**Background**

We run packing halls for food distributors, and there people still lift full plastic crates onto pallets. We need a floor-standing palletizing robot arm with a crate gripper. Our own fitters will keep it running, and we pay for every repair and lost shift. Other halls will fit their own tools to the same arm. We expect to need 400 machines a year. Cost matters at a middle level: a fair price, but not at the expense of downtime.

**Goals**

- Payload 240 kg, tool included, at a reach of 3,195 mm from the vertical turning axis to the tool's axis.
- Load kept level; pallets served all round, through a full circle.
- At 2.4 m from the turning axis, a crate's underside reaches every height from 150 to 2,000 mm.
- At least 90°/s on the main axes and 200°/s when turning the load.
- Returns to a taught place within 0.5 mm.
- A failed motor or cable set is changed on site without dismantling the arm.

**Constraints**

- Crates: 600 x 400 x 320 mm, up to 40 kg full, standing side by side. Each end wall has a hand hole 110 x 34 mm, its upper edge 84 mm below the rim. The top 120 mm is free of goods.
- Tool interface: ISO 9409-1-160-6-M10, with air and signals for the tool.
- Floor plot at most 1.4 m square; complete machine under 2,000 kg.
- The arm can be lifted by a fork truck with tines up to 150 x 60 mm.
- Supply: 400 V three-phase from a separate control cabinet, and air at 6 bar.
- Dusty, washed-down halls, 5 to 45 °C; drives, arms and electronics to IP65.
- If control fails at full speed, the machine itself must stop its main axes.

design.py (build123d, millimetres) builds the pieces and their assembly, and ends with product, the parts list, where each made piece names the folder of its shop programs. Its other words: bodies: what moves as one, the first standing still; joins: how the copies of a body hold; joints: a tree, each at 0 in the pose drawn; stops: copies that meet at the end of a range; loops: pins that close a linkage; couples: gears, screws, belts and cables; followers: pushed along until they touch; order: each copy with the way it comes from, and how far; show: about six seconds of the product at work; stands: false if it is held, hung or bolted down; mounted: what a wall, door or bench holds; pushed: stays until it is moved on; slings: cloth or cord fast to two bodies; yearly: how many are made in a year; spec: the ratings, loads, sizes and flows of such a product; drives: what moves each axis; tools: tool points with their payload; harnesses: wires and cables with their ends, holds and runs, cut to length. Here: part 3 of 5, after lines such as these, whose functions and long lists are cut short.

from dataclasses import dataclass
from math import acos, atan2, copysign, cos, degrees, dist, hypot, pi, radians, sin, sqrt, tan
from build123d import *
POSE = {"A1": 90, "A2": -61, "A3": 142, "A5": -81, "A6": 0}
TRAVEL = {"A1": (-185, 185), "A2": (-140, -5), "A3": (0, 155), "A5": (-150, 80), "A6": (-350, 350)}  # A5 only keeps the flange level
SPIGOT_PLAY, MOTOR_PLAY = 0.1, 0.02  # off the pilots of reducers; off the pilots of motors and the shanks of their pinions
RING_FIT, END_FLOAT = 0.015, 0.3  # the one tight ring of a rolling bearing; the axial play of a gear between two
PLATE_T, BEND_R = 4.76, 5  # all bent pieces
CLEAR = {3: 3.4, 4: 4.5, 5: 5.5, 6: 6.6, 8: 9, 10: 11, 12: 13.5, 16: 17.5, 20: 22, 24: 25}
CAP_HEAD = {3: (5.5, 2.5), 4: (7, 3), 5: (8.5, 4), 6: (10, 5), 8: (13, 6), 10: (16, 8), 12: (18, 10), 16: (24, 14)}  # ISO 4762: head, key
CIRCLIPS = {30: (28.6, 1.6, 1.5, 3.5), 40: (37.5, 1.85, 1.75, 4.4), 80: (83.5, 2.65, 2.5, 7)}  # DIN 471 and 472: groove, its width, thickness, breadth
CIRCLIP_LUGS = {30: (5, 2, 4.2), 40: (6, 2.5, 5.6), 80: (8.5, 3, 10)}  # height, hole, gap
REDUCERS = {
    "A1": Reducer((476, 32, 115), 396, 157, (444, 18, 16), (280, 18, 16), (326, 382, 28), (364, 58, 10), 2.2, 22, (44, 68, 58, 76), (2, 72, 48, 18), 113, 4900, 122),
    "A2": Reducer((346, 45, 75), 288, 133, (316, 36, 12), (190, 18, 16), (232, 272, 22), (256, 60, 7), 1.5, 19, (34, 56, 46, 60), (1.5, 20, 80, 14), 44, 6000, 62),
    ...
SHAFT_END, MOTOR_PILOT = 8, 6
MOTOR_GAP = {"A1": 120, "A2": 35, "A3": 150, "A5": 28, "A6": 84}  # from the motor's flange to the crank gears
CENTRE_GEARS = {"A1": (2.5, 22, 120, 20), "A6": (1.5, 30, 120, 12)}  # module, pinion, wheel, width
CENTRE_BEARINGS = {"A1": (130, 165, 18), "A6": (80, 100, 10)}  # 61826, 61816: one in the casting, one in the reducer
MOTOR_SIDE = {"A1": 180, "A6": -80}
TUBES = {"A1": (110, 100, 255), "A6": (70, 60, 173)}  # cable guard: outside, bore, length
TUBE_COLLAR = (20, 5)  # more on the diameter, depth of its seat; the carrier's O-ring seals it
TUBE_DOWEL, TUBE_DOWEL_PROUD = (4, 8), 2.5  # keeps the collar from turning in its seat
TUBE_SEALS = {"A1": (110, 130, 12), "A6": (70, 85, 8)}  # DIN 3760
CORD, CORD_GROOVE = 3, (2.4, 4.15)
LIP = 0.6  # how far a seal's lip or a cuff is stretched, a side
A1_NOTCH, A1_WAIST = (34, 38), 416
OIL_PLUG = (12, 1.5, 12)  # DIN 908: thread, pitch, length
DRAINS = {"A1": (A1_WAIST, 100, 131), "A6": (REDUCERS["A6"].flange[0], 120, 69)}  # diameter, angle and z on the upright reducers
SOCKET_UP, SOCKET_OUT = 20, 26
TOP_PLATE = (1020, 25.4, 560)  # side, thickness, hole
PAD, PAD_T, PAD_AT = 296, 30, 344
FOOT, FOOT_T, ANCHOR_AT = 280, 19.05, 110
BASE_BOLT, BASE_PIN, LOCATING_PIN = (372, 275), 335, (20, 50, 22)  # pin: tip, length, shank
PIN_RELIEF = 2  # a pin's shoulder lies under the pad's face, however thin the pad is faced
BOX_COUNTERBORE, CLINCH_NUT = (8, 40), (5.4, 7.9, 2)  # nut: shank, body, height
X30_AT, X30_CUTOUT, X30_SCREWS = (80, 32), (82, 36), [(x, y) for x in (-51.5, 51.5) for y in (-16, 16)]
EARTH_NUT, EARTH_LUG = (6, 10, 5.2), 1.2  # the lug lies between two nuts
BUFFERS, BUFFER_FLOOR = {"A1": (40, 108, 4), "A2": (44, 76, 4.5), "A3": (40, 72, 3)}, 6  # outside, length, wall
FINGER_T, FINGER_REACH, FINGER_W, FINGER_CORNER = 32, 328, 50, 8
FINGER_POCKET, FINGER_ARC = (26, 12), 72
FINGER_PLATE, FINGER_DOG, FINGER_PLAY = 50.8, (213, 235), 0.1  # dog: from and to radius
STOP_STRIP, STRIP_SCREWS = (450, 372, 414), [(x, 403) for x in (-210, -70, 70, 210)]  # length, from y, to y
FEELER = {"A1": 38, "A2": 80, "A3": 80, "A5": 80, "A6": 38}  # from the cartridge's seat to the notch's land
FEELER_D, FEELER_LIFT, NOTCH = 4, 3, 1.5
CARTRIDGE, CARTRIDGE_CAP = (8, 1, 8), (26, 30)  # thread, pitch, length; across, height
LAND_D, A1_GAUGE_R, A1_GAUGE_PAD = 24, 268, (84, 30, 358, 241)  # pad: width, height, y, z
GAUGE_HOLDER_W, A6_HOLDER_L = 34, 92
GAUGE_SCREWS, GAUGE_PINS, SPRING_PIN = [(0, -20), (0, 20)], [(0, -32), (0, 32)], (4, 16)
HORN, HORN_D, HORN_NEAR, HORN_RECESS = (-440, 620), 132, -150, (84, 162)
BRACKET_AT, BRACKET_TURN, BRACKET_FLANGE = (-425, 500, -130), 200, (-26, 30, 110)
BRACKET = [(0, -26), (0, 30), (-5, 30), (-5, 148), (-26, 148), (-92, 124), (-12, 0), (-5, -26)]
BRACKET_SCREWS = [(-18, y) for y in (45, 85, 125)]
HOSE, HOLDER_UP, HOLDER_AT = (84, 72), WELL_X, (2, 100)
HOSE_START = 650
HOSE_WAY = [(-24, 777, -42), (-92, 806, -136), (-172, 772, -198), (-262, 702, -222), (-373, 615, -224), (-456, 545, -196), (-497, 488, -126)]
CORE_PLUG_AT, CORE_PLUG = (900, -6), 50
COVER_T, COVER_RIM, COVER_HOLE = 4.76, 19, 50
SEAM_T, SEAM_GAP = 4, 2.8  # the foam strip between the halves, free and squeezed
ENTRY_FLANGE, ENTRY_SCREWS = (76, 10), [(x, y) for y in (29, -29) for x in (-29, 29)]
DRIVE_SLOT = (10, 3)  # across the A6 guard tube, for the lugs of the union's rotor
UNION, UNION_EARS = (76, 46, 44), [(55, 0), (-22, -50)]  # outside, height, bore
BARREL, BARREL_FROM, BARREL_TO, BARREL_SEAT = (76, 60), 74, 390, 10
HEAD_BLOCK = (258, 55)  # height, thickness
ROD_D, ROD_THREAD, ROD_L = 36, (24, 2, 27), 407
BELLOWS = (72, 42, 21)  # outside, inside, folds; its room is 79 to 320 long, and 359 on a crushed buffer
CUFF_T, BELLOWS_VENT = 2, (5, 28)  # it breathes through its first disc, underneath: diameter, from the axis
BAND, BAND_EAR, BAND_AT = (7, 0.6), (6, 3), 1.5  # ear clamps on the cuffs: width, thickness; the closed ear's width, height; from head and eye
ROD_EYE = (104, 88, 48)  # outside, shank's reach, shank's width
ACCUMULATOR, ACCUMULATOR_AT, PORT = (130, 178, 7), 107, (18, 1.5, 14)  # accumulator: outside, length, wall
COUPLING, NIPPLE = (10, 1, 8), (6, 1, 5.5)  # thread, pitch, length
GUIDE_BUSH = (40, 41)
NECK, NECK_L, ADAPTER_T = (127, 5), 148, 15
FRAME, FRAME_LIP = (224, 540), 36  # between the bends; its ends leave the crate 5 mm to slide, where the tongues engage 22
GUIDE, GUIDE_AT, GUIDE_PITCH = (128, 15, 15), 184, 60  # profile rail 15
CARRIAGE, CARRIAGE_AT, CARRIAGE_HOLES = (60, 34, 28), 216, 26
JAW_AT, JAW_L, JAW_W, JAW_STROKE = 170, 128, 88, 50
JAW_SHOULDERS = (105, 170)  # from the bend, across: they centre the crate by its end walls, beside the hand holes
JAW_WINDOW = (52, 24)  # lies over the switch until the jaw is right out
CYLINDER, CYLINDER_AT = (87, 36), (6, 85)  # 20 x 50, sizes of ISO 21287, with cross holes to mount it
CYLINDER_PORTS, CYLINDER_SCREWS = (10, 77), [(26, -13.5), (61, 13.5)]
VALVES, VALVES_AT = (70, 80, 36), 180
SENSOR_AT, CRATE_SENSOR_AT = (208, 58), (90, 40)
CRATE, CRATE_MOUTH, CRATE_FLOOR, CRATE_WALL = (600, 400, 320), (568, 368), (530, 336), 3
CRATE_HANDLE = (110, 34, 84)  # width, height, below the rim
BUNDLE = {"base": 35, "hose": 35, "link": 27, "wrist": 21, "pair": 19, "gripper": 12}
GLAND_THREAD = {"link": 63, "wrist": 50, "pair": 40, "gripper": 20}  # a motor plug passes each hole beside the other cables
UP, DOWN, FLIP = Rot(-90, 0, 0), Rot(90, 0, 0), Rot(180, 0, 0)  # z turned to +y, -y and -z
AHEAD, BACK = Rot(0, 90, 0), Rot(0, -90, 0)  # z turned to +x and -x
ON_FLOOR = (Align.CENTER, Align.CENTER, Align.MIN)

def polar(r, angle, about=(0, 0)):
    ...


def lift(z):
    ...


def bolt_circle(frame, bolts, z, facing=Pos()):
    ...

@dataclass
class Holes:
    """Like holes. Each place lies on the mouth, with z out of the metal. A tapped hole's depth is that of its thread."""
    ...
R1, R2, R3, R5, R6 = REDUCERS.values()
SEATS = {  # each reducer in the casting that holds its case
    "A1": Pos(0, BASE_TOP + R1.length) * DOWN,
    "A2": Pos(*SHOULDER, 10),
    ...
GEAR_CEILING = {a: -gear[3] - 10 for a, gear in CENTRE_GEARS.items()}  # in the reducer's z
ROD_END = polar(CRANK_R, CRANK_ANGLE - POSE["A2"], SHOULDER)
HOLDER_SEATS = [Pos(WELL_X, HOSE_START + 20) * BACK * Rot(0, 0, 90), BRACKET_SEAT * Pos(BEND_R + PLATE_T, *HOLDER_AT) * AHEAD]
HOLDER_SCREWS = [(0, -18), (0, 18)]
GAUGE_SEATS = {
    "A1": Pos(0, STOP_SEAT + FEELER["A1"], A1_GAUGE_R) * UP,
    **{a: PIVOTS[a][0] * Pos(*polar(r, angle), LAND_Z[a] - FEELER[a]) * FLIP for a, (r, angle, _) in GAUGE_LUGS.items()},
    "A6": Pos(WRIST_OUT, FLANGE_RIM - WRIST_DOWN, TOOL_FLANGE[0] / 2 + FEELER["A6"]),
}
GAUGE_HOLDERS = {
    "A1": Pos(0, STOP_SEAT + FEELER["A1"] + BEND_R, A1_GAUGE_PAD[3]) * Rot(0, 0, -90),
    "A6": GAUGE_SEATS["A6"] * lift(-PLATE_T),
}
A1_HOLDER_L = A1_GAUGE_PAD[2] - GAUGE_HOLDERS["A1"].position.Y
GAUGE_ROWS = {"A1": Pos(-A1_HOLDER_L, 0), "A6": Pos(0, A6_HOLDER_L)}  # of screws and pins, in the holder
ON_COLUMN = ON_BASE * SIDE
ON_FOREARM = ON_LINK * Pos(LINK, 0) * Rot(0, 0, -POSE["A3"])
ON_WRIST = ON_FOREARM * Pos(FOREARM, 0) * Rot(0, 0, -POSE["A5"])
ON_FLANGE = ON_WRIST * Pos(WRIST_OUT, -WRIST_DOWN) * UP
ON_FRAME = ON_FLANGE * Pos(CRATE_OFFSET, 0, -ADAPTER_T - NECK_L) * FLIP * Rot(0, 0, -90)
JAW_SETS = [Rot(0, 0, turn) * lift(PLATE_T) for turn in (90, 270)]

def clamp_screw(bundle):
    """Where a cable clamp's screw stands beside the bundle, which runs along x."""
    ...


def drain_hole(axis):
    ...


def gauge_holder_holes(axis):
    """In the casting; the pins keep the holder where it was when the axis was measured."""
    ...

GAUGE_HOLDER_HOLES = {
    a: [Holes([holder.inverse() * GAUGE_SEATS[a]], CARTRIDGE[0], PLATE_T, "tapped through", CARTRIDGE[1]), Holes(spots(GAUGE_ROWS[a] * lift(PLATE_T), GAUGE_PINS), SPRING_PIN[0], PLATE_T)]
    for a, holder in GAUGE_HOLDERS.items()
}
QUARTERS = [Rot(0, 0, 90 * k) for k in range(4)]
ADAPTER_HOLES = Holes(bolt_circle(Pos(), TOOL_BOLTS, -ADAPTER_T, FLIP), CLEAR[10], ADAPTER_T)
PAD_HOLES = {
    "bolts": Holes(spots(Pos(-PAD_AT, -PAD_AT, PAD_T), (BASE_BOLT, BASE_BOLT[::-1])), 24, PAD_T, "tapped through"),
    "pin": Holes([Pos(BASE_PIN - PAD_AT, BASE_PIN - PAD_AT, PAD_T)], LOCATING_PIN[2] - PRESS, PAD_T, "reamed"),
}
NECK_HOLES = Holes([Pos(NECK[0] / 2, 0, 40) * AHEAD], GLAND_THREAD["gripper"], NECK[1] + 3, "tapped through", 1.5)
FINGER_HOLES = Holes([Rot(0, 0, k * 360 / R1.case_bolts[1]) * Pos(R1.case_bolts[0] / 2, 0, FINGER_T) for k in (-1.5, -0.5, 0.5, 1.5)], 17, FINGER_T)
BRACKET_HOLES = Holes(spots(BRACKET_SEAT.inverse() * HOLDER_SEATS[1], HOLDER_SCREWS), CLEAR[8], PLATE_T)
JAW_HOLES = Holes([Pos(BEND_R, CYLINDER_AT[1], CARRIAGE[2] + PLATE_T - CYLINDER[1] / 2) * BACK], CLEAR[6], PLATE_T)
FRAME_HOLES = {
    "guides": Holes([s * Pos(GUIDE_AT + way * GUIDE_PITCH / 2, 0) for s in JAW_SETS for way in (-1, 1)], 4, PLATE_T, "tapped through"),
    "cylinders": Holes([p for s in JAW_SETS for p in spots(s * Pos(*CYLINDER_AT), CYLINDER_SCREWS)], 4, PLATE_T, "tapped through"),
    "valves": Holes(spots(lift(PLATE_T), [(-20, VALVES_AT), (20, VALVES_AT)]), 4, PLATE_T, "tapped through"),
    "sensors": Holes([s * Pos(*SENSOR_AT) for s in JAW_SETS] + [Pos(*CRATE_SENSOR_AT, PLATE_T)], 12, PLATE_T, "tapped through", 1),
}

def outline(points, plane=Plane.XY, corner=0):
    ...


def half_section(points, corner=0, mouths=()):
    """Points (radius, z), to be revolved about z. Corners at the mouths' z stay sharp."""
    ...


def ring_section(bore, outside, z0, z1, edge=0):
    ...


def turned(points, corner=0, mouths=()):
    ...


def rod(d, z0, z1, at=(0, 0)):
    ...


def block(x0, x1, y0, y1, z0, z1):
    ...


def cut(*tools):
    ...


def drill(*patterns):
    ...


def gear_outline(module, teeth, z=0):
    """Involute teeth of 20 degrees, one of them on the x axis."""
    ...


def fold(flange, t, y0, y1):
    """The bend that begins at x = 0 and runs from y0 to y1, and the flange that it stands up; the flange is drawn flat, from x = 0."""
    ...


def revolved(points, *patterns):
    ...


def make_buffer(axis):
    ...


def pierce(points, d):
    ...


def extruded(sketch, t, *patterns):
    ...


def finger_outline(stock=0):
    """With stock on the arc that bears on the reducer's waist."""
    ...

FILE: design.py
def finger_dogs():
    (inner, outer), pitch = FINGER_DOG, 360 / R1.case_bolts[1]
    with BuildSketch() as sketch:
        with PolarLocations((inner + outer) / 2, 3, -pitch, 3 * pitch):
            RectangleRounded(outer - inner, A1_NOTCH[0] - FINGER_PLAY, 2)
    return sketch.sketch


def make_stop_finger():
    """The screws' heads lie in pockets that are open toward the reducer."""
    width, depth = FINGER_POCKET
    with BuildPart() as part:
        extrude(finger_outline(), FINGER_T, dir=(0, 0, 1))
        extrude(finger_dogs(), FINGER_PLATE - FINGER_T, dir=(0, 0, -1))
        with BuildSketch(*map(Plane, FINGER_HOLES.places)):
            SlotCenterPoint((-width / 2, 0), (0, 0), width)
        extrude(amount=-depth, mode=Mode.SUBTRACT)
        drill(FINGER_HOLES)
    return part.part


def stop_strip_outline():
    length, y0, y1 = STOP_STRIP
    with BuildSketch() as sketch:
        with Locations((0, (y0 + y1) / 2)):
            RectangleRounded(length, y1 - y0, 5)
        pierce(STRIP_SCREWS, CLEAR[6])
    return sketch.sketch


def make_stop_strip():
    return extruded(stop_strip_outline(), PLATE_T)


def flange_outline(length, y0, y1):
    with BuildSketch() as sketch:
        add(outline([(0, y0), (length, y0), (length, y1), (0, y1)]))
        fillet(sketch.vertices().group_by(Axis.X)[-1], 5)
    return sketch.sketch


def bent(sketch, flanges, *patterns):
    """A flat with its flanges, each given as (where its bend begins, length, from y, to y)."""
    with BuildPart() as part:
        extrude(sketch, PLATE_T, dir=(0, 0, 1))
        for place, length, y0, y1 in flanges:
            add([place * s for s in fold(flange_outline(length, y0, y1), PLATE_T, y0, y1)])
        drill(*patterns)
    return part.part


def gauge_holder_blank(axis):
    half, (width, high, _, z) = GAUGE_HOLDER_W / 2, A1_GAUGE_PAD
    with BuildSketch() as sketch:
        if axis == "A1":
            side = [(0, half), (-10, half), (high / 2 - A1_HOLDER_L, width / 2), (-high / 2 - A1_HOLDER_L, width / 2)]
            add(outline(side + [(x, -y) for x, y in side[::-1]]))
            fillet(sketch.vertices().group_by(Axis.X)[0], 5)
        else:
            add(outline([(-half, -13), (half, -13), (half, A6_HOLDER_L + width / 2), (-half, A6_HOLDER_L + width / 2)], corner=5))
        with Locations(GAUGE_ROWS[axis]):
            pierce(GAUGE_SCREWS, CLEAR[6])
    return sketch.sketch, [(Pos(), A1_GAUGE_R + 13 - z - BEND_R - PLATE_T, -half, half)] * (axis == "A1")


def make_gauge_holder(axis):
    return bent(*gauge_holder_blank(axis), *GAUGE_HOLDER_HOLES[axis])


def bracket_blank():
    y0, y1, length = BRACKET_FLANGE
    with BuildSketch() as sketch:
        add(outline(BRACKET))
        fillet(sketch.vertices().filter_by(lambda v: v.Y > 100), 6)
        pierce(BRACKET_SCREWS, CLEAR[10])
    return sketch.sketch, [(Pos(), length, y0, y1)]


def make_hose_bracket():
    return bent(*bracket_blank(), BRACKET_HOLES)


def frame_blank():
    with BuildSketch() as sketch:
        Rectangle(*FRAME)
        pierce([tuple((s * Pos(*CYLINDER_AT) * Pos(x, 0)).position)[:2] for s in JAW_SETS for x in CYLINDER_PORTS], 18)
        pierce([tuple((ON_FRAME.inverse() * ON_FLANGE * p).position)[:2] for p in ADAPTER_HOLES.places], 18)  # the flange's screws and their key pass here
    return sketch.sketch, [(q * Pos(FRAME[0] / 2, 0), FRAME_LIP, -FRAME[1] / 2, FRAME[1] / 2) for q in QUARTERS[::2]]


def make_gripper_frame():
    return bent(*frame_blank(), *FRAME_HOLES.values())


CARRIAGE_SCREWS = [(x * CARRIAGE_HOLES / 2, y * CARRIAGE_HOLES / 2) for x in (-1, 1) for y in (-1, 1)]

def jaw_blank():
    half, y0, y1 = JAW_W / 2, CYLINDER_AT[1] - 18, CYLINDER_AT[1] + 18
    shoulder, wing = JAW_SHOULDERS[0], JAW_SHOULDERS[1] / 2
    tongue = [(-shoulder, wing), (-shoulder, half), (12 - JAW_L, half), (-JAW_L, half - 10)]
    with BuildSketch() as sketch:
        add(outline([(0, y0), (0, y1), (-36, y1), (-54, wing), *tongue, *((x, -y) for x, y in tongue[::-1]), (15 - shoulder, -wing), (-54, -half), (-6, -half), (-6, y0)]))
        with Locations((JAW_AT - SENSOR_AT[0] - 8 - JAW_WINDOW[0] / 2, SENSOR_AT[1])):
            RectangleRounded(*JAW_WINDOW, 4, mode=Mode.SUBTRACT)
        with Locations((JAW_AT - CARRIAGE_AT, 0)):
            pierce(CARRIAGE_SCREWS, 4.8)
    return sketch.sketch, [(Pos(), 20, y0, y1)]


def make_jaw():
    return bent(*jaw_blank(), JAW_HOLES)


def make_gripper_neck():
    with BuildPart() as part:
        with BuildSketch():
            Circle(NECK[0] / 2)
            Circle(NECK[0] / 2 - NECK[1], mode=Mode.SUBTRACT)
        extrude(amount=NECK_L)
        drill(NECK_HOLES)
    return part.part


def vent_hole(size, length):
    return Holes([Pos(size[0] / 2, 0, length / 4) * AHEAD], 6, size[1])


def make_beam(size, length):
    side, wall, corner = size
    with BuildPart() as part:
        with BuildSketch():
            RectangleRounded(side, side, corner)
            RectangleRounded(side - 2 * wall, side - 2 * wall, corner - wall, mode=Mode.SUBTRACT)
        extrude(amount=length)
        drill(vent_hole(size, length))
    return part.part


def square_outline(side, holes=(), d=0):
    with BuildSketch() as sketch:
        RectangleRounded(side, side, 12)
        if holes:
            pierce(holes, d)
    return sketch.sketch


def top_plate_outline():
    return square_outline(TOP_PLATE[0], [(0, 0)], TOP_PLATE[2])


def foot_outline():
    return square_outline(FOOT, [(x, y) for x in (-ANCHOR_AT, ANCHOR_AT) for y in (-ANCHOR_AT, ANCHOR_AT)], CLEAR[20])


def make_pedestal_top():
    return extruded(top_plate_outline(), TOP_PLATE[1])


def make_pedestal_foot():
    return extruded(foot_outline(), FOOT_T)


def make_pedestal_pad():
    return extruded(square_outline(PAD), PAD_T, *PAD_HOLES.values())


# ================================================================ bought reducers, part by part
def face_cord(r):
    """Bore of the O-ring in a carrier's output face."""
    return r.bore + 7


def out_thread(r):
    return r.length - r.out_z - r.journal_w - 2


def make_reducer_case(axis):
    r = REDUCERS[axis]
    (d, z0, z1), (circle, count, pin), bolts = r.flange, r.pins, r.case_bolts
    seat_r, spigot, waist = r.bearing[1] / 2, (r.spigot - SPIGOT_PLAY) / 2, (A1_WAIST if axis == "A1" else r.spigot) / 2
    beyond = [(waist, z1), (waist, r.case_end)] if z1 < r.case_end else []
    with BuildPart() as part:
        revolve(half_section([(seat_r, r.hold_z), (spigot - 1, r.hold_z), (spigot, r.hold_z + 1), (spigot, z0), (d / 2 - 1.5, z0), (d / 2, z0 + 1.5), (d / 2, z1 - 1), (d / 2 - 1, z1), *beyond,
                              (seat_r, r.case_end), (seat_r, r.out_z), (circle / 2, r.out_z), (circle / 2, r.disc_z - 1), (seat_r, r.disc_z - 1)]), Axis.Z)
        revolve(ring_section(r.spigot - 2 * CORD_GROOVE[0], r.spigot, r.hold_z + 4, r.hold_z + 4 + CORD_GROOVE[1]), Axis.Z, mode=Mode.SUBTRACT)
        with BuildSketch(Plane.XY.offset(r.disc_z - 1)):  # the ring pins, drawn in one with their grooves
            with PolarLocations(circle / 2, count):
                Circle(pin / 2)
        extrude(amount=r.out_z - r.disc_z + 1)
        drill(Holes(bolt_circle(Pos(), bolts, z1), bolts[2] if axis == "A2" else CLEAR[bolts[2]], z1 - z0))
        if axis in DRAINS:
            drain = drain_hole(axis)
            drill(drain)
            cut(drain.places[0] * rod(18, 0, 2), drain.places[0] * rod(4, seat_r - DRAINS[axis][0] / 2, 0))
        if axis == "A1":
            with BuildSketch(Plane.XY.offset(z1)):
                with PolarLocations(waist + 21, bolts[1]):
                    RectangleRounded(40, A1_NOTCH[0], 6)
            extrude(amount=-A1_NOTCH[1], mode=Mode.SUBTRACT)
    return part.part


def make_reducer_carrier(r):
    seat_r, shoulder, out = r.bearing[0] / 2, r.out_z + r.bearing[2], (r.out_d - SPIGOT_PLAY) / 2
    with BuildPart() as part:
        revolve(half_section([(r.bore / 2, r.out_z), (seat_r, r.out_z), (seat_r, shoulder), (out, shoulder), (out, r.length - 1), (out - 1, r.length), (r.bore / 2, r.length)]), Axis.Z)
        revolve(ring_section(face_cord(r) - 1, face_cord(r) - 1 + 2 * CORD_GROOVE[1], r.length - CORD_GROOVE[0], r.length), Axis.Z, mode=Mode.SUBTRACT)
        with BuildSketch(Plane.XY.offset(r.out_z)):
            with PolarLocations(r.crank_r, 3, 60):
                Circle(r.crank[3] / 2 - r.throw - 1)
        extrude(amount=r.disc_z - 1 - r.out_z)
        with BuildSketch(Plane.XY.offset(r.out_z)):
            with PolarLocations(r.crank_r, 3):
                Circle(r.crank[1] / 2)
        extrude(amount=r.journal_w, mode=Mode.SUBTRACT)
        drill(Holes(bolt_circle(Pos(), r.out_bolts, r.length), r.out_bolts[2], out_thread(r)))
    return part.part


def make_hold_flange(axis):
    r = REDUCERS[axis]
    seat_r = r.bearing[0] / 2
    with BuildPart() as part:
        revolve(half_section([(r.bore / 2, r.hold_z), (seat_r + 3, r.hold_z), (seat_r + 3, r.hold_z + 2), (seat_r, r.hold_z + 2), (seat_r, r.disc_z - 1), (r.bore / 2, r.disc_z - 1)]), Axis.Z)
        with BuildSketch():
            with PolarLocations(r.crank_r, 3):
                Circle(r.crank[1] / 2)
        extrude(amount=r.disc_z, mode=Mode.SUBTRACT)
        if axis in CENTRE_BEARINGS:
            bore, outside, width = CENTRE_BEARINGS[axis]
            cut(rod(outside, 0, r.hold_z + width), rod((bore + outside) / 2, r.hold_z + width, r.hold_z + width + 1))
    return part.part


def make_cycloidal_disc(r):
    circle, count, pin = r.pins

    def flank(t):
        lean = atan2(sin((1 - count) * t), circle / 2 / (r.throw * count) - cos((1 - count) * t))
        return tuple(circle / 2 * f(t) - (pin / 2 + 0.15) * f(t + lean) - r.throw * f(count * t) for f in (cos, sin))

    points = [flank(2 * pi * (k + share) / (count - 1)) for k in range(count - 1) for share in (-0.06, 0, 0.06, 0.16, 0.28, 0.5, 0.72, 0.84)]
    lobes = Wire([Edge.make_three_point_arc(points[k - 2], points[k - 1], points[k]) for k in range(0, len(points), 2)])
    with BuildPart() as part:
        extrude(Face(lobes), r.disc_w, dir=(0, 0, 1))
        with BuildSketch():
            Circle(r.bore / 2 + r.throw + 1)
            with PolarLocations(r.crank_r, 6):
                Circle(r.crank[3] / 2)
        extrude(amount=r.disc_w, mode=Mode.SUBTRACT)
    return part.part


def eccentrics(r):
    return [Pos(r.throw, 0, r.disc_z), Pos(-r.throw, 0, r.disc_z + r.disc_w + 1) * QUARTERS[2]]


def make_crankshaft(r):
    with BuildPart() as part:
        Cylinder(r.crank[0] / 2, r.out_z + r.journal_w - 0.5, align=ON_FLOOR)
        with Locations(*eccentrics(r)):
            Cylinder(r.crank[2] / 2, r.disc_w, align=ON_FLOOR)
    return part.part


def make_crank_gear(r):
    module, _, teeth, width = r.spur
    with BuildPart() as part:
        extrude(gear_outline(module, teeth), width)
        Cylinder(r.crank[0] / 2, width, align=ON_FLOOR, mode=Mode.SUBTRACT)
    return part.part


def make_centre_gear(axis):
    r, (module, _, teeth, width), (journal, _, long) = REDUCERS[axis], CENTRE_GEARS[axis], CENTRE_BEARINGS[axis]
    with BuildPart() as part:
        extrude(gear_outline(*r.spur[:2], -4), r.hold_z + 4)
        extrude(Rot(0, 0, MOTOR_SIDE[axis]) * gear_outline(module, teeth, -4 - width), width)
        add(rod(journal + 8, GEAR_CEILING[axis], -width - 4))
        add([rod(journal + RING_FIT, z, z + long) for z in (GEAR_CEILING[axis] - long, r.hold_z)])
        cut(rod(r.bore, -100, 100))
    return part.part


def make_ring(bore, outside, width):
    with BuildPart() as part:
        revolve(ring_section(bore, outside, 0, width), Axis.Z)
    return part.part


def ball_size(bore, outside, width):
    return 0.3 * min(outside - bore, 2 * width)


def make_outer_ring(bore, outside, width):
    with BuildPart() as part:
        revolve(ring_section(outside - 0.3 * (outside - bore), outside, 0, width, 0.5), Axis.Z)
        with Locations((0, 0, width / 2)):
            Torus((bore + outside) / 4, ball_size(bore, outside, width) / 2 + 0.05, mode=Mode.SUBTRACT)
    return part.part


def make_inner_ring(bore, outside, width):
    with BuildPart() as part:
        revolve(ring_section(bore, bore + 0.3 * (outside - bore), 0, width), Axis.Z)
        with Locations((0, 0, width / 2)):  # the row of balls in its cage
            Torus((bore + outside) / 4, ball_size(bore, outside, width) / 2)
    return part.part


def make_tie_mount():
    with BuildPart() as part:
        add(block(-9.5, 9.5, -9.5, 9.5, 0, 1.5))
        add(block(-4, 4, -2.5, 2.5, 1.5, 4.5))
        cut(block(-2, 2, -3, 3, 1.5, 3.2))
    return part.part


def make_lip_seal(bore, outside, width):
    a, b = bore / 2, outside / 2
    t = min((b - a) / 4, 2)
    return revolved([(b, 0), (b, width), (a + t / 2, width), (a - LIP, width / 3), (a - LIP, 1), (a + t, 1), (a + 1.5 * t, width - t), (b - t, width - t), (b - t, 0)])


def make_o_ring(bore):
    with BuildPart() as part:
        Torus((bore + CORD) / 2, CORD / 2)
    return part.part


# ================================================================ bought servomotors, part by part
def octagon(across, z):
    with BuildSketch(Plane.XY.offset(z)) as sketch:
        RegularPolygon(across / 2, 8, major_radius=False, rotation=22.5)
    return sketch.sketch


def make_motor_housing(m):
    (side, t), (d, outside, width) = m.flange, m.bearing
    with BuildPart() as part:
        extrude(octagon(m.across, -m.shield), m.shield - t)
        chamfer(part.edges().group_by(Axis.Z)[0], 1)
        with BuildSketch():
            RectangleRounded(side, side, side / 7)
        extrude(amount=-t)
        revolve(ring_section(d, m.pilot - MOTOR_PLAY, -1, MOTOR_PILOT, 0.5), Axis.Z)
        revolve(half_section([(0, MOTOR_PILOT), (d / 2 + 6, MOTOR_PILOT), (d / 2 + 6, -4), (d / 2 + 1, -4), (d / 2 + 1, -8), (outside / 2 - 3, -8), (outside / 2 - 3, -10), (outside / 2, -10),
                              (outside / 2, -m.front), (m.stator[0] / 2, -m.front), (m.stator[0] / 2, -m.shield), (0, -m.shield)]), Axis.Z, mode=Mode.SUBTRACT)
        drill(Holes(bolt_circle(Pos(), m.bolts, 0), CLEAR[m.bolts[2]], t))
    return part.part


def make_motor_shield(m):
    with BuildPart() as part:
        extrude(octagon(m.across, -m.length), m.length - m.shield)
        chamfer(part.edges().filter_by(Plane.XY), 1)
        cut(rod(m.bearing[1], -m.brake, -m.shield), rod(m.stator[0], -m.length, -m.brake))
    return part.part


RESOLVER = (16, 30, 52, 16)  # size 21: shaft, rotor, stator, length


def make_motor_cap(m):
    end = -m.length - m.cap
    with BuildPart() as part:
        extrude(octagon(m.across, end + 3), m.cap - 3)
        chamfer(part.edges().group_by(Axis.Z)[0], m.cap / 6)
        revolve(ring_section(0, m.across / 2.5, end, end + 6, 2), Axis.Z)
        revolve(ring_section(RESOLVER[2] + 10, m.stator[0] - 10, end + 10, -m.length), Axis.Z, mode=Mode.SUBTRACT)
        cut(rod(RESOLVER[2], end + 10, -m.length))
    return part.part


def stator_slots(m):
    outside, bore, _ = m.stator
    with BuildSketch(Plane.XY.offset(20 - m.shield)) as sketch:
        with PolarLocations((outside + bore) / 4 - 2, 12):
            Rectangle((outside - bore) / 3.5, bore / 6)
    return sketch.sketch


def make_motor_stator(m):
    outside, bore, stack = m.stator
    with BuildPart() as part:
        revolve(ring_section(bore, outside, 20 - m.shield, 20 - m.shield + stack), Axis.Z)
        extrude(stator_slots(m), stack, mode=Mode.SUBTRACT)
    return part.part


def make_motor_winding(m):
    outside, bore, stack = m.stator
    with BuildPart() as part:
        extrude(stator_slots(m), stack)
        for z in (4 - m.shield, 20 - m.shield + stack):
            revolve(ring_section(bore + 3, outside - 8, z, z + 16, 3), Axis.Z)
    return part.part


def draw_hole(m):
    screw, length, grip, _ = m.draw
    return Holes([lift(SHAFT_END - m.shank[1])], screw, length - grip + 4, "tapped")


def make_motor_rotor(m):
    journal, core, stub, (bore, depth) = m.bearing[0] / 2, m.stator[1] / 2 - 5, RESOLVER[0] / 2, m.shank
    low, high, front = 20 - m.shield, -m.front - 20, -10 - m.bearing[2]
    with BuildPart() as part:
        revolve(half_section([(0, SHAFT_END - depth), (bore / 2, SHAFT_END - depth), (bore / 2, SHAFT_END), (journal, SHAFT_END), (journal, front), (journal + 3, front), (journal + 3, high), (core, high), (core, low),
                              (journal + 3, low), (journal + 3, -m.shield), (journal, -m.shield), (journal, 2 - m.length), (stub, 2 - m.length), (stub, -m.length - 22), (0, -m.length - 22)]), Axis.Z)
        with BuildSketch(Plane.XY.offset(low)):  # eight magnets
            Circle(core + 4.2)
            with PolarLocations(core + 3, 8):
                Rectangle(8, 4, mode=Mode.SUBTRACT)
        extrude(amount=high - low)
        cut(block(0, bore / 2 + m.key[0] / 2 - 0.2, -m.key[0] / 2, m.key[0] / 2, SHAFT_END - depth, SHAFT_END))
        drill(draw_hole(m))
    return part.part


def make_brake(m):
    a, b, c = m.bearing[0] / 2 + 3, m.stator[0] / 2 - 12, m.stator[0] / 2 - 4
    return revolved([(b, -m.brake), (c, -m.brake), (c, 3 - m.length), (a, 3 - m.length), (a, -m.brake - 8.6), (b, -m.brake - 8.6)])


def make_motor_socket(thread):
    with BuildPart() as part:
        with BuildSketch():
            RectangleRounded(thread + 3, thread + 3, 3)
        extrude(amount=3)
        with BuildSketch():
            RectangleRounded(thread + 1, thread + 1, 6)
        extrude(amount=SOCKET_UP + thread / 2 + 2)
        chamfer(part.edges().group_by(Axis.Z)[-1], 1.5)
        add(lift(SOCKET_UP) * AHEAD * rod(thread, 0, SOCKET_OUT))
    return part.part


def make_motor_plug(thread, d, length):
    r = d / 2
    return revolved([(0, 0), (thread / 2, 0), (thread / 2, -10), (r, -10), (r, 12), (r - 1.5, 13), (r - 1.5, length - 14), (r - 0.5, length - 13), (r - 0.5, length - 3), (r - 4, length), (0, length)])


# ================================================================ other bought parts
def hexagon(across, z=0):
    with BuildSketch(Plane.XY.offset(z)) as sketch:
        RegularPolygon(across / 2, 6, major_radius=False)
    return sketch.sketch


def make_socket_head(d, length, head, high, key):
    with BuildPart() as part:
        revolve(half_section([(0, -length), (d / 2, -length), (d / 2, 0), (head / 2, 0), (head / 2, 0.9 * high), (head / 2 - 0.1 * high, high), (0, high)]), Axis.Z)
        extrude(hexagon(key, high), -0.55 * d, mode=Mode.SUBTRACT)
    return part.part


def make_cap_screw(d, length):
    return make_socket_head(d, length, CAP_HEAD[d][0], d, CAP_HEAD[d][1])


def make_hex_head(d, length, across, high):
    with BuildPart() as part:
        extrude(hexagon(across), high)
        add(rod(d, -length, 0))
    return part.part


def make_nut(d, across, high):
    with BuildPart() as part:
        extrude(hexagon(across), high)
        Cylinder(d / 2, high, align=ON_FLOOR, mode=Mode.SUBTRACT)
    return part.part


def make_clinch_nut():
    shank, body, high = CLINCH_NUT
    return revolved([(2, -0.9), (shank / 2, -0.9), (shank / 2, 0), (body / 2, 0), (body / 2, high), (2, high)])


def make_dowel(d, length):
    with BuildPart() as part:
        Cylinder(d / 2, length, align=ON_FLOOR)
        chamfer(part.edges().filter_by(GeomType.CIRCLE), d / 10)
    return part.part


def make_spring_pin():
    d, length = SPRING_PIN
    with BuildPart() as part:
        revolve(ring_section(0.6 * d, d, -length, 0, d / 10), Axis.Z)
        cut(block(-d / 16, d / 16, -d, 0, -length, 0))
    return part.part


def make_shaft_circlip(d):
    (groove, _, t, breadth), (lug, hole, gap) = CIRCLIPS[d], CIRCLIP_LUGS[d]
    inner, across = groove / 2, gap / 2 + hole
    with BuildPart() as part:
        with BuildSketch() as flat:
            with Locations((0, 0.2 * breadth)):
                Circle(inner + 0.8 * breadth)
            with Locations((-across, -0.6 * inner), (across, -0.6 * inner)):
                Rectangle(2 * hole, inner + lug, align=(Align.CENTER, Align.MAX))
            Circle(inner + lug, mode=Mode.INTERSECT)
            Circle(inner, mode=Mode.SUBTRACT)
            Rectangle(gap, inner + 2 * lug, align=(Align.CENTER, Align.MAX), mode=Mode.SUBTRACT)
            fillet(flat.vertices(), 0.15 * breadth)
            pierce([(side * across, -sqrt((inner + lug - hole) ** 2 - across**2)) for side in (-1, 1)], hole)
        extrude(amount=t)
    return part.part


def make_bore_circlip(d):
    (groove, _, t, breadth), (lug, hole, gap) = CIRCLIPS[d], CIRCLIP_LUGS[d]
    outer, across = groove / 2, gap / 2 + hole
    down = sqrt((outer - lug + hole) ** 2 - across**2)
    with BuildPart() as part:
        with BuildSketch() as flat:
            Circle(outer + breadth)
            with Locations((0, -0.2 * breadth)):
                Circle(outer - 0.8 * breadth, mode=Mode.SUBTRACT)
            with Locations(Rot(0, 0, degrees(atan2(across, down))) * Pos(-gap / 4, -outer)):
                Rectangle(2 * hole + gap / 2, 2 * lug)
            mirror(about=Plane.YZ)
            Circle(outer, mode=Mode.INTERSECT)
            Rectangle(gap, 2 * outer, align=(Align.CENTER, Align.MAX), mode=Mode.SUBTRACT)
            fillet(flat.vertices(), 0.2 * breadth)
            pierce([(side * across, -down) for side in (-1, 1)], hole)
        extrude(amount=t)
    return part.part


def make_locating_pin(flats):
    """Its shank stands on the pedestal's top, and its shoulder lies under the base's sole."""
    (d, length, shank), shoulder = LOCATING_PIN, PAD_T - PIN_RELIEF
    with BuildPart() as part:
        revolve(half_section([(0, 0), (shank / 2 - 1, 0), (shank / 2, 2), (shank / 2, shoulder), (d / 2, shoulder), (d / 2, length - 4), (d / 2 - 2, length), (0, length)]), Axis.Z)
        if flats:
            cut(*(q * block(d / 5, d, -d, d, shoulder, length) for q in QUARTERS[::2]))
    return part.part


def make_stud(d, length):
    return revolved([(0, 0), (d / 2, 0), (d / 2, -length), (0, -length)])


def make_key(width, length):
    with BuildPart() as part:
        with BuildSketch():
            SlotOverall(length, width)
        extrude(amount=width)
    return part.part


def make_cartridge(reach):  # its sprung pin and its screw cap are drawn in one with it
    (d, _, length), (cap, high), tip = CARTRIDGE, CARTRIDGE_CAP, FEELER_LIFT - reach
    with BuildPart() as part:
        add(make_hex_head(d, length, 17, 8))
        revolve(ring_section(0, cap, 8, high, 1.5), Axis.Z)
        revolve(half_section([(0, -length), (FEELER_D / 2, -length), (FEELER_D / 2, tip + 3), (0.3, tip), (0, tip)]), Axis.Z)
    return part.part


def make_core_plug():  # the ribs that grip the cast hole are left smooth
    r = CORE_PLUG / 2
    return revolved([(0, 3), (r, 3), (r + 3, 1), (r + 3, 0), (r + 0.02, 0), (r + 0.02, -11), (r - 1, -13), (r - 3, -13), (r - 3, 0), (0, 0)])


GLAND_L = 30


def make_gland(bundle):
    thread = GLAND_THREAD[bundle]
    with BuildPart() as part:
        extrude(hexagon(thread + 5), 6)
        revolve(half_section([(0, -11), (thread / 2, -11), (thread / 2, 10), (thread / 2 + 2, 10), (thread / 2 + 2, GLAND_L - 5), (thread / 2 - 2, GLAND_L), (0, GLAND_L)]), Axis.Z)
        cut(rod(BUNDLE[bundle], -11, GLAND_L))
    return part.part


def make_cable_entry(bundle):  # its two halves and their insert are drawn in one
    (side, t), r = ENTRY_FLANGE, COVER_HOLE / 2
    with BuildPart() as part:
        with BuildSketch():
            RectangleRounded(side, side, 9)
            pierce(ENTRY_SCREWS, CLEAR[5])
        extrude(amount=t)
        revolve(half_section([(0, -COVER_T), (r - 1.5, -COVER_T), (r - 0.5, 0), (r + 3, 0), (r + 3, GLAND_L - 5), (r - 1, GLAND_L), (0, GLAND_L)]), Axis.Z)
        cut(rod(BUNDLE[bundle], -COVER_T, GLAND_L))
    return part.part


def seam_length(pocket):
    return (pocket - COVER_HOLE) // 2 + COVER_RIM


def make_seam_strip(pocket):
    with BuildPart() as part:
        Box(seam_length(pocket), SEAM_T, COVER_T, align=(Align.MIN, Align.MAX, Align.MIN))
    return part.part


def clamp_axis(bundle):
    return lift(BUNDLE[bundle] / 2 + 4) * AHEAD


def make_cable_clamp(bundle):
    d = BUNDLE[bundle]
    with BuildPart() as part:
        add(clamp_axis(bundle) * rod(d + 7, -8, 8))
        add(block(-8, 8, -d / 4, d / 2 + 17, 0, 6))
        cut(clamp_axis(bundle) * rod(d, -8, 8), clamp_screw(bundle) * rod(CLEAR[6], 0, 6))
    return part.part


HOSE_END = (HOLDER_SEATS[1] * lift(HOLDER_UP)).position + Vector(0, 0, 25)


def hose_path():
    rise, fall = Vector(0, HOSE_START + 40, 0), HOSE_END - Vector(0, 0, 45)
    return Wire([Edge.make_line((0, HOSE_START, 0), rise), Edge.make_spline([rise, *map(Vector, HOSE_WAY), fall], [(0, 1, 0), (0, 0, 1)], scale=False), Edge.make_line(fall, HOSE_END)])


def make_hose():  # its corrugation is left smooth
    with BuildPart() as part:
        with BuildSketch(Plane(Pos(0, HOSE_START) * UP)):
            Circle(HOSE[0] / 2)
            Circle(HOSE[1] / 2, mode=Mode.SUBTRACT)
        sweep(path=hose_path())
    return part.part


HOLDER_FOOT = 8


def make_hose_holder():
    """The saddle that the hose lies in; the hose runs along x."""
    r = HOSE[0] / 2
    with BuildPart() as part:
        side = [(28, 0), (r + 18, HOLDER_UP - 22), (r + 18, HOLDER_UP - 0.5)]
        extrude(outline(side + [(-y, z) for y, z in side[::-1]], Plane.YZ), 15, both=True)
        cut(lift(HOLDER_UP) * AHEAD * rod(HOSE[0], -15, 15))
        for at in HOLDER_SCREWS:
            cut(rod(CLEAR[8], 0, HOLDER_FOOT, at), rod(15, HOLDER_FOOT, HOLDER_UP, at))
        cut(*(rod(6, HOLDER_UP - 16, HOLDER_UP, at) for at in HOLDER_CAP_SCREWS))
    return part.part


HOLDER_CAP_SCREWS = [(0, way * (HOSE[0] / 2 + 12)) for way in (-1, 1)]


def make_holder_cap():
    r = HOSE[0] / 2
    with BuildPart() as part:
        add(AHEAD * rod(HOSE[0] + 12, -15, 15))
        cut(block(-20, 20, -r - 20, r + 20, -r - 20, -0.5))
        add(block(-15, 15, -r - 18, r + 18, -0.5, HOLDER_FOOT))
        cut(AHEAD * rod(HOSE[0], -15, 15), *(rod(CLEAR[6], -1, HOLDER_FOOT, at) for at in HOLDER_CAP_SCREWS))
    return part.part


def make_cable_star():
    a, b, c = BUNDLE["hose"] / 2, HOSE[1] / 2 + LIP, HOSE[0] / 2
    return revolved([(a, -20), (b, -20), (b, 0), (c, 0), (c, 5), (a, 5)])


def make_accumulator():
    (d, length, shell), (thread, _, deep) = ACCUMULATOR, PORT
    with BuildPart() as part:
        for wall, mode in ((0, Mode.ADD), (shell, Mode.SUBTRACT)):
            with BuildSketch(Plane.XZ):
                with Locations((0, length / 2 + 4)):
                    SlotOverall(length - 32 - 2 * wall, d - 2 * wall, rotation=90)
                split(bisect_by=Plane.YZ)
            revolve(axis=Axis.Z, mode=mode)
            if not wall:
                extrude(hexagon(32), 24)
                add([rod(thread, -deep, 0), rod(28, length - 16, length)])
        cut(rod(8, -deep, 30))
    return part.part


def make_gauge():
    with BuildPart() as part:
        add(make_hex_head(OIL_PLUG[0], OIL_PLUG[2], 14, 10))
        revolve(ring_section(0, 40, 10, 32, 2), Axis.Z)
    return part.part


def make_test_coupling():
    with BuildPart() as part:
        add(make_hex_head(COUPLING[0], COUPLING[2], 17, 8))
        revolve(half_section([(0, 8), (8, 8), (8, 16), (10, 16), (10, 34), (8, 36), (0, 36)]), Axis.Z)
    return part.part


def make_grease_nipple():
    d, _, length = NIPPLE
    with BuildPart() as part:
        with BuildSketch():
            RegularPolygon(3.5, 6, major_radius=False, rotation=30)
        extrude(amount=3)
        revolve(half_section([(0, -length), (d / 2 - 0.6, -length), (d / 2, 0.6 - length), (d / 2, 3), (2.45, 4.4), (2.45, 5.8), (3.25, 6.8), (3.25, 7.9), (1.6, 10.5), (1, 10.5), (1, 10), (0, 10)]), Axis.Z)
        with Locations((0, 0, 9.6)):
            Sphere(0.9)
        cut(rod(2.5, -length, 3))
    return part.part


def make_bellows():
    """Discs of 1 mm fabric, joined at their inner and outer rims in turn."""
    (outside, inside, count), length = BELLOWS, dist(HORN, ROD_END) - ROD_EYE[1] - (BARREL_TO - BARREL_SEAT + HEAD_BLOCK[1]) - 0.2
    a, b, step = GUIDE_BUSH[0] / 2 - LIP, ROD_D / 2 - LIP, (length - 25) / (2 * count)
    seam = (outside - inside) / 2 / (step + 1)
    folds = [(outside / 2 - seam if k % 2 else inside / 2, 13.5 + k * step) for k in range(2 * count + 1)]
    inner = [(a, 0), (a, 12), *folds, (b, length - 10), (b, length)]
    outer = [(b + CUFF_T, length), (b + CUFF_T, length - 9), *((r + seam, z) for r, z in folds[::-1]), (a + CUFF_T, 11), (a + CUFF_T, 0)]
    with BuildPart() as part:
        revolve(half_section(inner + outer), Axis.Z)
        cut(rod(BELLOWS_VENT[0], 0, folds[1][1], (0, -BELLOWS_VENT[1])))  # its gauze is left out
    return part.part


def make_ear_clamp(seat_d):
    """As crimped on a cuff that lies on this diameter; its overlap is left out"""
    (width, t), (ear, high), r = BAND, BAND_EAR, seat_d / 2 - LIP + CUFF_T
    with BuildPart() as part:
        with BuildSketch():
            for less, mode in ((0, Mode.ADD), (t, Mode.SUBTRACT)):
                Circle(r + t - less, mode=mode)
                Rectangle(r + t + high - less, ear - 2 * less, align=(Align.MIN, Align.CENTER), mode=mode)
        extrude(amount=width)
    return part.part


def make_union_stator():
    d, high, bore = UNION
    with BuildPart() as part:
        with BuildSketch():
            Circle(d / 2 + 6)
            for ear in UNION_EARS:
                SlotCenterPoint((0.7 * ear[0], 0.7 * ear[1]), ear, 16)
            pierce(UNION_EARS, CLEAR[5])
        extrude(amount=6)
        revolve(ring_section(0, d, 0, high, 2), Axis.Z)
        cut(rod(bore, 0, high - 6))
    return part.part


TUBE_TOP = TUBES["A6"][2] - TUBE_COLLAR[1] - R6.length - MOTOR_GAP["A6"]
UNION_FOOT = TUBE_TOP - 15


def make_union_rotor():
    a, b, lug = UNION[2] / 2 - 0.03, (TUBES["A6"][1] - SPIGOT_PLAY) / 2, (DRIVE_SLOT[0] - SPIGOT_PLAY) / 2
    with BuildPart() as part:
        revolve(half_section([(0, UNION[1] - 6.5), (a, UNION[1] - 6.5), (a, -0.5), (b + 4, -0.5), (b + 4, TUBE_TOP), (b, TUBE_TOP), (b, UNION_FOOT), (0, UNION_FOOT)]), Axis.Z)
        add(block(-b - 3.5, b + 3.5, -lug, lug, TUBE_TOP - DRIVE_SLOT[1] + 0.3, TUBE_TOP))
    return part.part


def make_power_socket():
    with BuildPart() as part:
        with BuildSketch():
            RectangleRounded(117, 45, 4)
            pierce(X30_SCREWS, CLEAR[4])
        extrude(amount=5)
        with BuildSketch():
            RectangleRounded(93, 43, 5)
        extrude(amount=29)
        with BuildSketch(Plane.XY.offset(29)):
            RectangleRounded(82, 35, 2)
        extrude(amount=-10, mode=Mode.SUBTRACT)
        with BuildSketch():
            RectangleRounded(X30_CUTOUT[0] - 2, X30_CUTOUT[1] - 2, 2)
        extrude(amount=-12)
    return part.part


def make_bulkhead(bore):
    with BuildPart() as part:
        add(make_hex_head(16, 14, 19, 4))
        add(rod(13, 4, 16))
        cut(rod(bore, -14, 16) if bore < 8 else rod(bore, 6, 16))
    return part.part


def make_resolver_socket():
    with BuildPart() as part:
        add(make_hex_head(16, 14, 19, 4))
        add(rod(15, 4, 16))
        revolve(ring_section(8, 12, 7, 16), Axis.Z, mode=Mode.SUBTRACT)
    return part.part


def make_guide_rail():
    length, width, high = GUIDE
    with BuildPart() as part:
        Box(length, width, high, align=ON_FLOOR)
        with Locations(*[(way * GUIDE_PITCH / 2, 0, high) for way in (-1, 1)]):
            CounterBoreHole(CLEAR[4] / 2, 3.75, 5.3)
        with Locations((0, width / 2, 9), (0, -width / 2, 9)):
            Box(length, 3, 3, mode=Mode.SUBTRACT)
    return part.part


def make_carriage():
    (length, width, high), rail = CARRIAGE, GUIDE[1] + 0.1
    with BuildPart() as part:
        add(block(-length / 2, length / 2, -width / 2, width / 2, 4.3, high))
        Box(length, rail, 2 * GUIDE[2] + 0.1, mode=Mode.SUBTRACT)
        with Locations((0, rail / 2, 9), (0, -rail / 2, 9)):
            Box(length, 2.9, 2.9)
        cut(*(rod(4, high - 7, high, at) for at in CARRIAGE_SCREWS))
    return part.part


def make_air_cylinder():
    length, side = CYLINDER
    with BuildPart() as part:
        add(block(0, length, -side / 2, side / 2, 0, side))
        cut(lift(side / 2) * AHEAD * turned([(0, 8), (10, 8), (10, length - 8), (5.03, length - 8), (5.03, length), (0, length)]))
        cut(*(rod(5, 0, 10, (x, 0)) for x in CYLINDER_PORTS), *(rod(CLEAR[4], 0, side, at) for at in CYLINDER_SCREWS))
    return part.part


AIR_ROD_END = JAW_AT - BEND_R - PLATE_T - CYLINDER_AT[0]


def make_air_piston():
    front = CYLINDER[0] - 8
    return revolved([(0, 8 + JAW_STROKE), (9.97, 8 + JAW_STROKE), (9.97, front), (5, front), (5, AIR_ROD_END), (3, AIR_ROD_END), (3, AIR_ROD_END - 10), (0, AIR_ROD_END - 10)])


def make_air_fitting():
    with BuildPart() as part:
        add(make_hex_head(5, 5, 8, 14))
        cut(rod(2.5, -5, 14))
    return part.part


def make_valve_terminal():
    with BuildPart() as part:
        Box(*VALVES, align=ON_FLOOR)
        chamfer(part.edges().group_by(Axis.Z)[-1], 3)
        cut(*(rod(CLEAR[4], 0, VALVES[2], (x, 0)) for x in (-20, 20)))
    return part.part


SENSOR = (-20, 26)  # its ends, from the frame's underside


def make_sensor():
    with BuildPart() as part:
        add(rod(12, *SENSOR))
        extrude(hexagon(17, -PLATE_T), -4)
    return part.part


def make_crate():
    length, width, high = CRATE
    with BuildPart() as part:
        with BuildSketch():
            RectangleRounded(*CRATE_FLOOR, 20)
        with BuildSketch(Plane.XY.offset(high)):
            RectangleRounded(*CRATE_MOUTH, 20)
        loft()
        for z, t, less in ((high, 12, 0), (high, 76, 22), (high - 36, 4, 6), (high - 72, 6, 2)):  # rim, band and ribs
            with BuildSketch(Plane.XY.offset(z)):
                RectangleRounded(length - less, width - less, 20)
            extrude(amount=-t)
        with BuildSketch(Plane.XY.offset(CRATE_WALL)):
            RectangleRounded(*(v - 2 * CRATE_WALL for v in CRATE_FLOOR), 17)
        with BuildSketch(Plane.XY.offset(high)):
            RectangleRounded(*(v - 2 * CRATE_WALL for v in CRATE_MOUTH), 17)
        loft(mode=Mode.SUBTRACT)
        with BuildSketch(Plane.YZ):
            with Locations((0, high - CRATE_HANDLE[2] - CRATE_HANDLE[1] / 2)):
                RectangleRounded(*CRATE_HANDLE[:2], 10)
        extrude(amount=length, both=True, mode=Mode.SUBTRACT)
        with BuildSketch(Plane.XZ):  # vents
            with Locations(*[(18 * k, 125) for k in range(-10, 11) if abs(k) != 4]):
                Rectangle(8, 46)
        extrude(amount=width, both=True, mode=Mode.SUBTRACT)
    return part.part


# ================================================================ parts list
ORANGE, RED, GREY, BLACK = "#f58a30 paint", "#e03a2c paint", "#45474b paint", "#18181a paint"
IRON, ALLOY, MILD, STEEL, GEAR_STEEL = "ductile iron", "aluminium A356", "mild steel S235", "steel C45", "case-hardening steel 16MnCr5"
TOUGH, BALL_STEEL = "alloy steel 42CrMo4", "bearing steel 100Cr6"
PIECES, SHAPES, PLACES = {}, {}, {}
BODIES, JOINS, ORDER = {"base": []}, [], []
JOINTS, COUPLES, DRIVES = [], [], []


def made(name, material, finish, *shape, **more):
    PIECES[name], SHAPES[name] = {"folder": name.lower().replace(" ", "_"), "material": material, "finish": finish, **more}, shape
    return name


def bought(name, sold_as, *shape, **more):
    PIECES[name], SHAPES[name] = {"bought": sold_as, **more}, shape
    return name


def point(place, *at):
    return [round(v, 4) for v in (place * Pos(*at) if at else place).position]


def way(place, along=(0, 0, 1)):
    return [round(v, 7) for v in (place * Pos(*along)).position - place.position]


def thread(d, pitch, z0, z1, male=True, at=Pos()):
    return {"male": male, "d": d, "pitch": pitch, "from": point(at, 0, 0, z0), "to": point(at, 0, 0, z1)}


def tapped(*patterns):
    return [thread(h.d, h.pitch, 0, -h.depth, False, p) for h in patterns for p in h.places]


def copy(piece, body, place):
    PLACES.setdefault(piece, []).append(place)
    name = f"{piece}-{len(PLACES[piece])}"
    BODIES.setdefault(body, []).append(name)
    return name


def put(steps, names, direction, travel):
    steps.append({"put": names, "from": direction, "travel": travel})


def fit(steps, piece, body, places, travel=100, side=(0, 0, 1), **joins):
    """Copies that go in at one step, all from the first one's side; the joins name the copy that each is pressed into, welded to and so on."""
    places = places if isinstance(places, list) else [places]
    names = [copy(piece, body, p) for p in places]
    put(steps, names, way(places[0], side), travel)
    JOINS.extend([name, other, kind] for name in names for kind, other in joins.items())
    return names[0]


def detour(steps, *moves):
    """The last step comes in round a corner: these moves follow its straight one, outward."""
    step = steps[-1]
    travel = step.pop("travel")
    step["path"] = [[travel * v for v in step.pop("from")], *map(list, moves)]


def mount(steps, name, group, direction, travel):
    steps.append({"group": name, "steps": group})
    put(steps, ["@" + name], direction, travel)


BELOW = (0, 0, -1)


def screws(steps, body, frame, places, d, length, grip=0, travel=None, finish="blackened steel"):
    piece = bought(f"Screw M{d}x{length}", f"ISO4762 M{d}x{length}", make_cap_screw, d, length, finish=finish)
    return fit(steps, piece, body, [frame * p * lift(grip) for p in places], travel or length + 10)


def o_ring(bore):
    return bought(f"O-ring {bore:g}", f"ORING {bore:g}x{CORD}", make_o_ring, bore, material="rubber NBR", finish="black rubber")


def lock_nut(d):
    return bought(f"Lock nut M{d}", f"brass lock nut M{d}x1.5", make_nut, d, d + 5, 5, material="brass", finish="nickel", grams=d // 2, threads=[thread(d, 1.5, 0, 5, False)])


def gland(bundle):
    d = GLAND_THREAD[bundle]
    return bought(f"Cable gland M{d}", f"split cable gland M{d}x1.5 for cables with plugs, multi-hole insert {BUNDLE[bundle]}", make_gland, bundle, material="PA6", finish="black plastic", grams=2 * d - 25, threads=[thread(d, 1.5, 0, -11)])


def cable_clamp(steps, body, place, bundle, screw=16):
    piece = bought(f"Cable clamp {BUNDLE[bundle]}", f"hinged cable clamp {BUNDLE[bundle]} mm, one screw M6", make_cable_clamp, bundle, material="PA6", finish="black plastic", grams=BUNDLE[bundle] // 3)
    name = fit(steps, piece, body, place, 40)
    screws(steps, body, place, [clamp_screw(bundle)], 6, screw, 6)
    return name


OIL = bought("Oil plug", "screw plug DIN908 M12x1.5, magnetic, with captive seal", make_socket_head, OIL_PLUG[0], OIL_PLUG[2], 17, 3, 6, material=MILD, finish="zinc steel", grams=13, threads=[thread(*OIL_PLUG[:2], 0, -OIL_PLUG[2])])
TUBE_PIN = bought("Tube dowel", "ISO2338 %dx%d" % TUBE_DOWEL, make_dowel, *TUBE_DOWEL)
BRASS_NUT = bought("Nut M6", "ISO4032 M6", make_nut, *EARTH_NUT, finish="brass")


def earth_stud(steps, body, place, proud):
    """A cable lug lies between its two nuts."""
    name = fit(steps, bought("Earth stud", "ROD M6x30", make_stud, 6, 30, finish="brass"), body, place * lift(proud), 40)
    for height in (0, EARTH_NUT[2] + EARTH_LUG):
        fit(steps, BRASS_NUT, body, place * lift(height), 30)
    return name


BUFFER_NAMES = {"A1": "Stop buffer", "A2": "Shoulder buffer", "A3": "Elbow buffer"}


def fittings(steps, body, frame, holes, axis=None):
    """The oil plugs of one casting, and the buffers of the axis that it stops."""
    for name, pattern in holes.items():
        for place in pattern.places:
            if "oil" in name:
                fit(steps, OIL, body, frame * place, 30)
            if name == "buffers":
                fit(steps, made(BUFFER_NAMES[axis], MILD, ORANGE, make_buffer, axis), body, frame * place, 30)
                screws(steps, body, frame, [place], 8, 20, BUFFER_FLOOR, BUFFERS[axis][1] + 20)

def fit_cartridge(steps, axis):
    frame, body, *_ = HOUSINGS[axis]
    if axis in GAUGE_HOLDERS:
        holder, holes = fit(steps, made(f"{axis} gauge holder", MILD, ORANGE, make_gauge_holder, axis), body, frame * GAUGE_HOLDERS[axis], 30), gauge_holder_holes(axis)
        screws(steps, body, frame, holes["gauge screws"].places, 6, 14, PLATE_T)
        pin = bought("Spring pin", "slotted spring pin ISO 8752 %d x %d, heavy duty" % SPRING_PIN, make_spring_pin, material="spring steel", finish="blackened steel", grams=1)
        fit(steps, pin, body, [frame * p * lift(PLATE_T) for p in holes["gauge pins"].places], 20, press=holder)
    piece = bought(f"Zeroing cartridge {FEELER[axis]}", f"gauge cartridge M8x1 with sprung feeler pin {FEELER[axis]} and protective cap", make_cartridge, FEELER[axis],
                   material="stainless steel 303", finish="#d8d0bc plastic", grams=70, threads=[thread(*CARTRIDGE[:2], 0, -CARTRIDGE[2])])
    fit(steps, piece, body, frame * GAUGE_SEATS[axis], FEELER[axis])


# ================================================================ the five drives
# axis: the frame and body that hold case and motor, the body on the carrier, and the joint's sense about the reducer's z
HOUSINGS = {"A1": (ON_COLUMN, "column", "base", 1), "A2": (ON_COLUMN, "column", "link arm", -1), "A3": (ON_FOREARM, "forearm", "link arm", -1), "A5": (ON_WRIST, "wrist", "forearm", -1), "A6": (ON_WRIST, "wrist", "flange", 1)}
CHAIN = ["base", "column", "link arm", "forearm", "wrist", "flange"]
EFFICIENCY = 0.85
PLUGS = {}


def hinge(name, on, place, **more):
    JOINTS.append({"name": name, "type": "hinge", "on": on, "moves": name, "at": point(place), "axis": way(place), **more})


def carrier_turn(axis):
    """How far the carrier turns in its case for one degree of the joint."""
    _, case, carrier, sense = HOUSINGS[axis]
    return sense if CHAIN.index(carrier) > CHAIN.index(case) else -sense


def carrier_angle(axis):
    """Where the carrier stands in its case as drawn."""
    return 0 if axis in CENTRE_GEARS else POSE[axis] * carrier_turn(axis)


def ring_grams(bore, outside, width):
    return round(7.8e-3 * pi / 4 * (outside**2 - bore**2) * width)


def bearing_rings(name, sold_as, size):
    more = dict(material=BALL_STEEL, finish="steel", grams=round(0.35 * ring_grams(*size)))
    return bought(name + " outer ring", sold_as, make_outer_ring, *size, **more), bought(name + " inner ring", sold_as, make_inner_ring, *size, **more)


def ball_bearing(steps, name, size, place, housing, body, shaft, travel):
    """Pressed onto a shaft from the motor's side; the outer ring slides into its seat later."""
    outer, inner = bearing_rings(name, "deep groove ball bearing %d x %d x %d, clearance C3" % size, size)
    rings = [copy(outer, housing, place), copy(inner, body, place)]
    put(steps, rings, way(place, BELOW), travel)
    JOINS.append([rings[1], shaft, "press"])


def circlip(d):
    """Sprung into its groove with pliers."""
    groove, wide, t, breadth = CIRCLIPS[d]
    kind, shape = ("bore circlip DIN 472", make_bore_circlip) if groove > d else ("shaft circlip DIN 471", make_shaft_circlip)
    return bought(f"Circlip {d}", f"{kind} {d} x {t}, groove {groove} x {wide}", shape, d, material="spring steel", finish="blackened steel", grams=round(d * t * breadth / 55), flexible=True)


def fit_reducer(steps, axis):
    r, (frame, case, carrier, sense) = REDUCERS[axis], HOUSINGS[axis]
    at, hollow, cranks = frame * SEATS[axis], axis in CENTRE_GEARS, []
    out = at * Rot(0, 0, carrier_angle(axis))
    sold_as = f"{'hollow ' * hollow}two-stage cycloidal reducer {r.torque} N m, {r.ratio:.1f}:1, with main bearings and seal"
    part = lambda name, share, *shape, material=GEAR_STEEL, finish="steel", **more: bought(f"{axis} {name}", sold_as, *shape, material=material, finish=finish, grams=round(10 * share * r.kg), **more)
    parent, child = sorted((case, carrier), key=CHAIN.index)
    hinge(axis, parent, at * lift(r.out_z) * (Pos() if sense > 0 else FLIP), moves=child, range=[limit - POSE[axis] for limit in TRAVEL[axis]])

    case_threads = {"threads": tapped(Holes(bolt_circle(Pos(), r.case_bolts, r.flange[1], FLIP), r.case_bolts[2], r.flange[2] - r.flange[1]))} if axis == "A2" else {}
    if axis in DRAINS:
        case_threads = {"threads": tapped(drain_hole(axis))}
    unit = [
        copy(part("reducer case", 25, make_reducer_case, axis, material=IRON, finish=ORANGE, **case_threads), case, at),
        copy(part("reducer carrier", 29, make_reducer_carrier, r, material=IRON, threads=tapped(Holes(bolt_circle(Pos(), r.out_bolts, r.length), r.out_bolts[2], out_thread(r)))), carrier, out),
        copy(part("reducer hold flange", 10, make_hold_flange, axis, material=IRON), carrier, out),
        copy(part("output seal", 0.2, make_lip_seal, r.out_d, r.bearing[1], 8, material="rubber FKM", finish="black rubber"), case, at * lift(r.case_end - 8)),
    ]
    outer, inner = bearing_rings(f"{axis} main bearing", sold_as, r.bearing)
    for z in (r.hold_z + 2, r.out_z):
        unit += [copy(outer, case, at * lift(z)), copy(inner, carrier, at * lift(z))]

    (_, sun, planet, _), pins = r.spur, r.pins[1]
    throw = Rot(0, 0, -pins * carrier_angle(axis))
    steel = lambda name, size, *shape, material=BALL_STEEL: bought(f"{axis} {name}", sold_as, *(shape or (make_ring, *size)), material=material, finish="steel", grams=ring_grams(*size))
    for k, angle in enumerate((0, 120, 240), 1):
        crank, place = f"{axis} crank {k}", out * Pos(*polar(r.crank_r, angle)) * throw
        hinge(crank, carrier, place * lift(r.out_z))
        unit.append(copy(steel("crankshaft", (0, r.crank[2], r.out_z - r.disc_w), make_crankshaft, r, material=GEAR_STEEL), crank, place))
        unit.append(copy(steel("crank gear", (r.crank[0], r.spur[0] * planet, r.spur[3]), make_crank_gear, r, material=GEAR_STEEL), crank, place * Rot(0, 0, angle + 180 + (180 + angle * sun) / planet)))
        unit += [copy(steel("crank bearing", (r.crank[0] + 0.06, r.crank[1], r.journal_w)), carrier, place * lift(z)) for z in (r.disc_z - 1 - r.journal_w, r.out_z)]
        unit += [copy(steel("needle cage", (r.crank[2], r.crank[3] - 0.06, r.disc_w)), crank, place * e) for e in eccentrics(r)]
        cranks.append({"follows": crank, "drive": f"{axis} disc 1", "ratio": -1, "between": [unit[-2], f"{axis} cycloidal disc-1"], "unit": True})
    for k, eccentric in enumerate(eccentrics(r), 1):
        disc = f"{axis} disc {k}"  # nothing stops a disc; its range is what the axis turns it through
        hinge(disc, f"{axis} crank 1", out * Pos(r.crank_r, 0) * throw * eccentric, range=sorted(pins * carrier_turn(axis) * (limit - POSE[axis]) for limit in TRAVEL[axis]))
        unit.append(copy(part("cycloidal disc", 7.8, make_cycloidal_disc, r, material=BALL_STEEL), disc, out * throw * eccentric * throw.inverse()))
        COUPLES.append({"follows": disc, "drive": axis, "ratio": pins * carrier_turn(axis), "between": [unit[-1], unit[0]], "unit": True})
    COUPLES.extend(cranks)

    if hollow:
        gear, size, seal = f"{axis} centre gear", CENTRE_BEARINGS[axis], TUBE_SEALS[axis]
        top = at * lift(GEAR_CEILING[axis] - size[2])
        piece = bought(f"{axis} tube seal", "rotary shaft seal %d x %d x %d" % seal, make_lip_seal, *seal, material="rubber FKM", finish="black rubber", grams=seal[0] // 2)
        fit(steps, piece, case, top * lift(-2) * FLIP, 150, BELOW, press="Column-1" if axis == "A1" else "Wrist housing-1")
        outer, inner = bearing_rings(f"{axis} lower centre bearing", sold_as, size)
        unit += [copy(outer, carrier, at * lift(r.hold_z)), copy(inner, gear, at * lift(r.hold_z))]
        hinge(gear, case, top)
        unit.append(copy(part("centre gear", 9, make_centre_gear, axis), gear, at))
        COUPLES.append({"follows": gear, "drive": f"{axis} crank 1", "ratio": -r.ratio / pins, "between": [unit[-1], f"{axis} crank gear-1"], "unit": True})

    group = [{"put": unit}]
    if hollow:
        ball_bearing(group, f"{axis} centre bearing", size, top, case, gear, unit[-1], 40)
    fit(group, o_ring(round(r.spigot - 2 * CORD_GROOVE[0] - 0.2)), case, at * lift(r.hold_z + 4 + CORD_GROOVE[1] / 2), 80, BELOW)
    fit(group, o_ring(face_cord(r)), carrier, at * lift(r.length - CORD_GROOVE[0] / 2), 20)
    if axis in DRAINS:
        fit(group, OIL, case, at * drain_hole(axis).places[0], 30)
    mount(steps, f"{axis} reducer", group, way(at), 250)
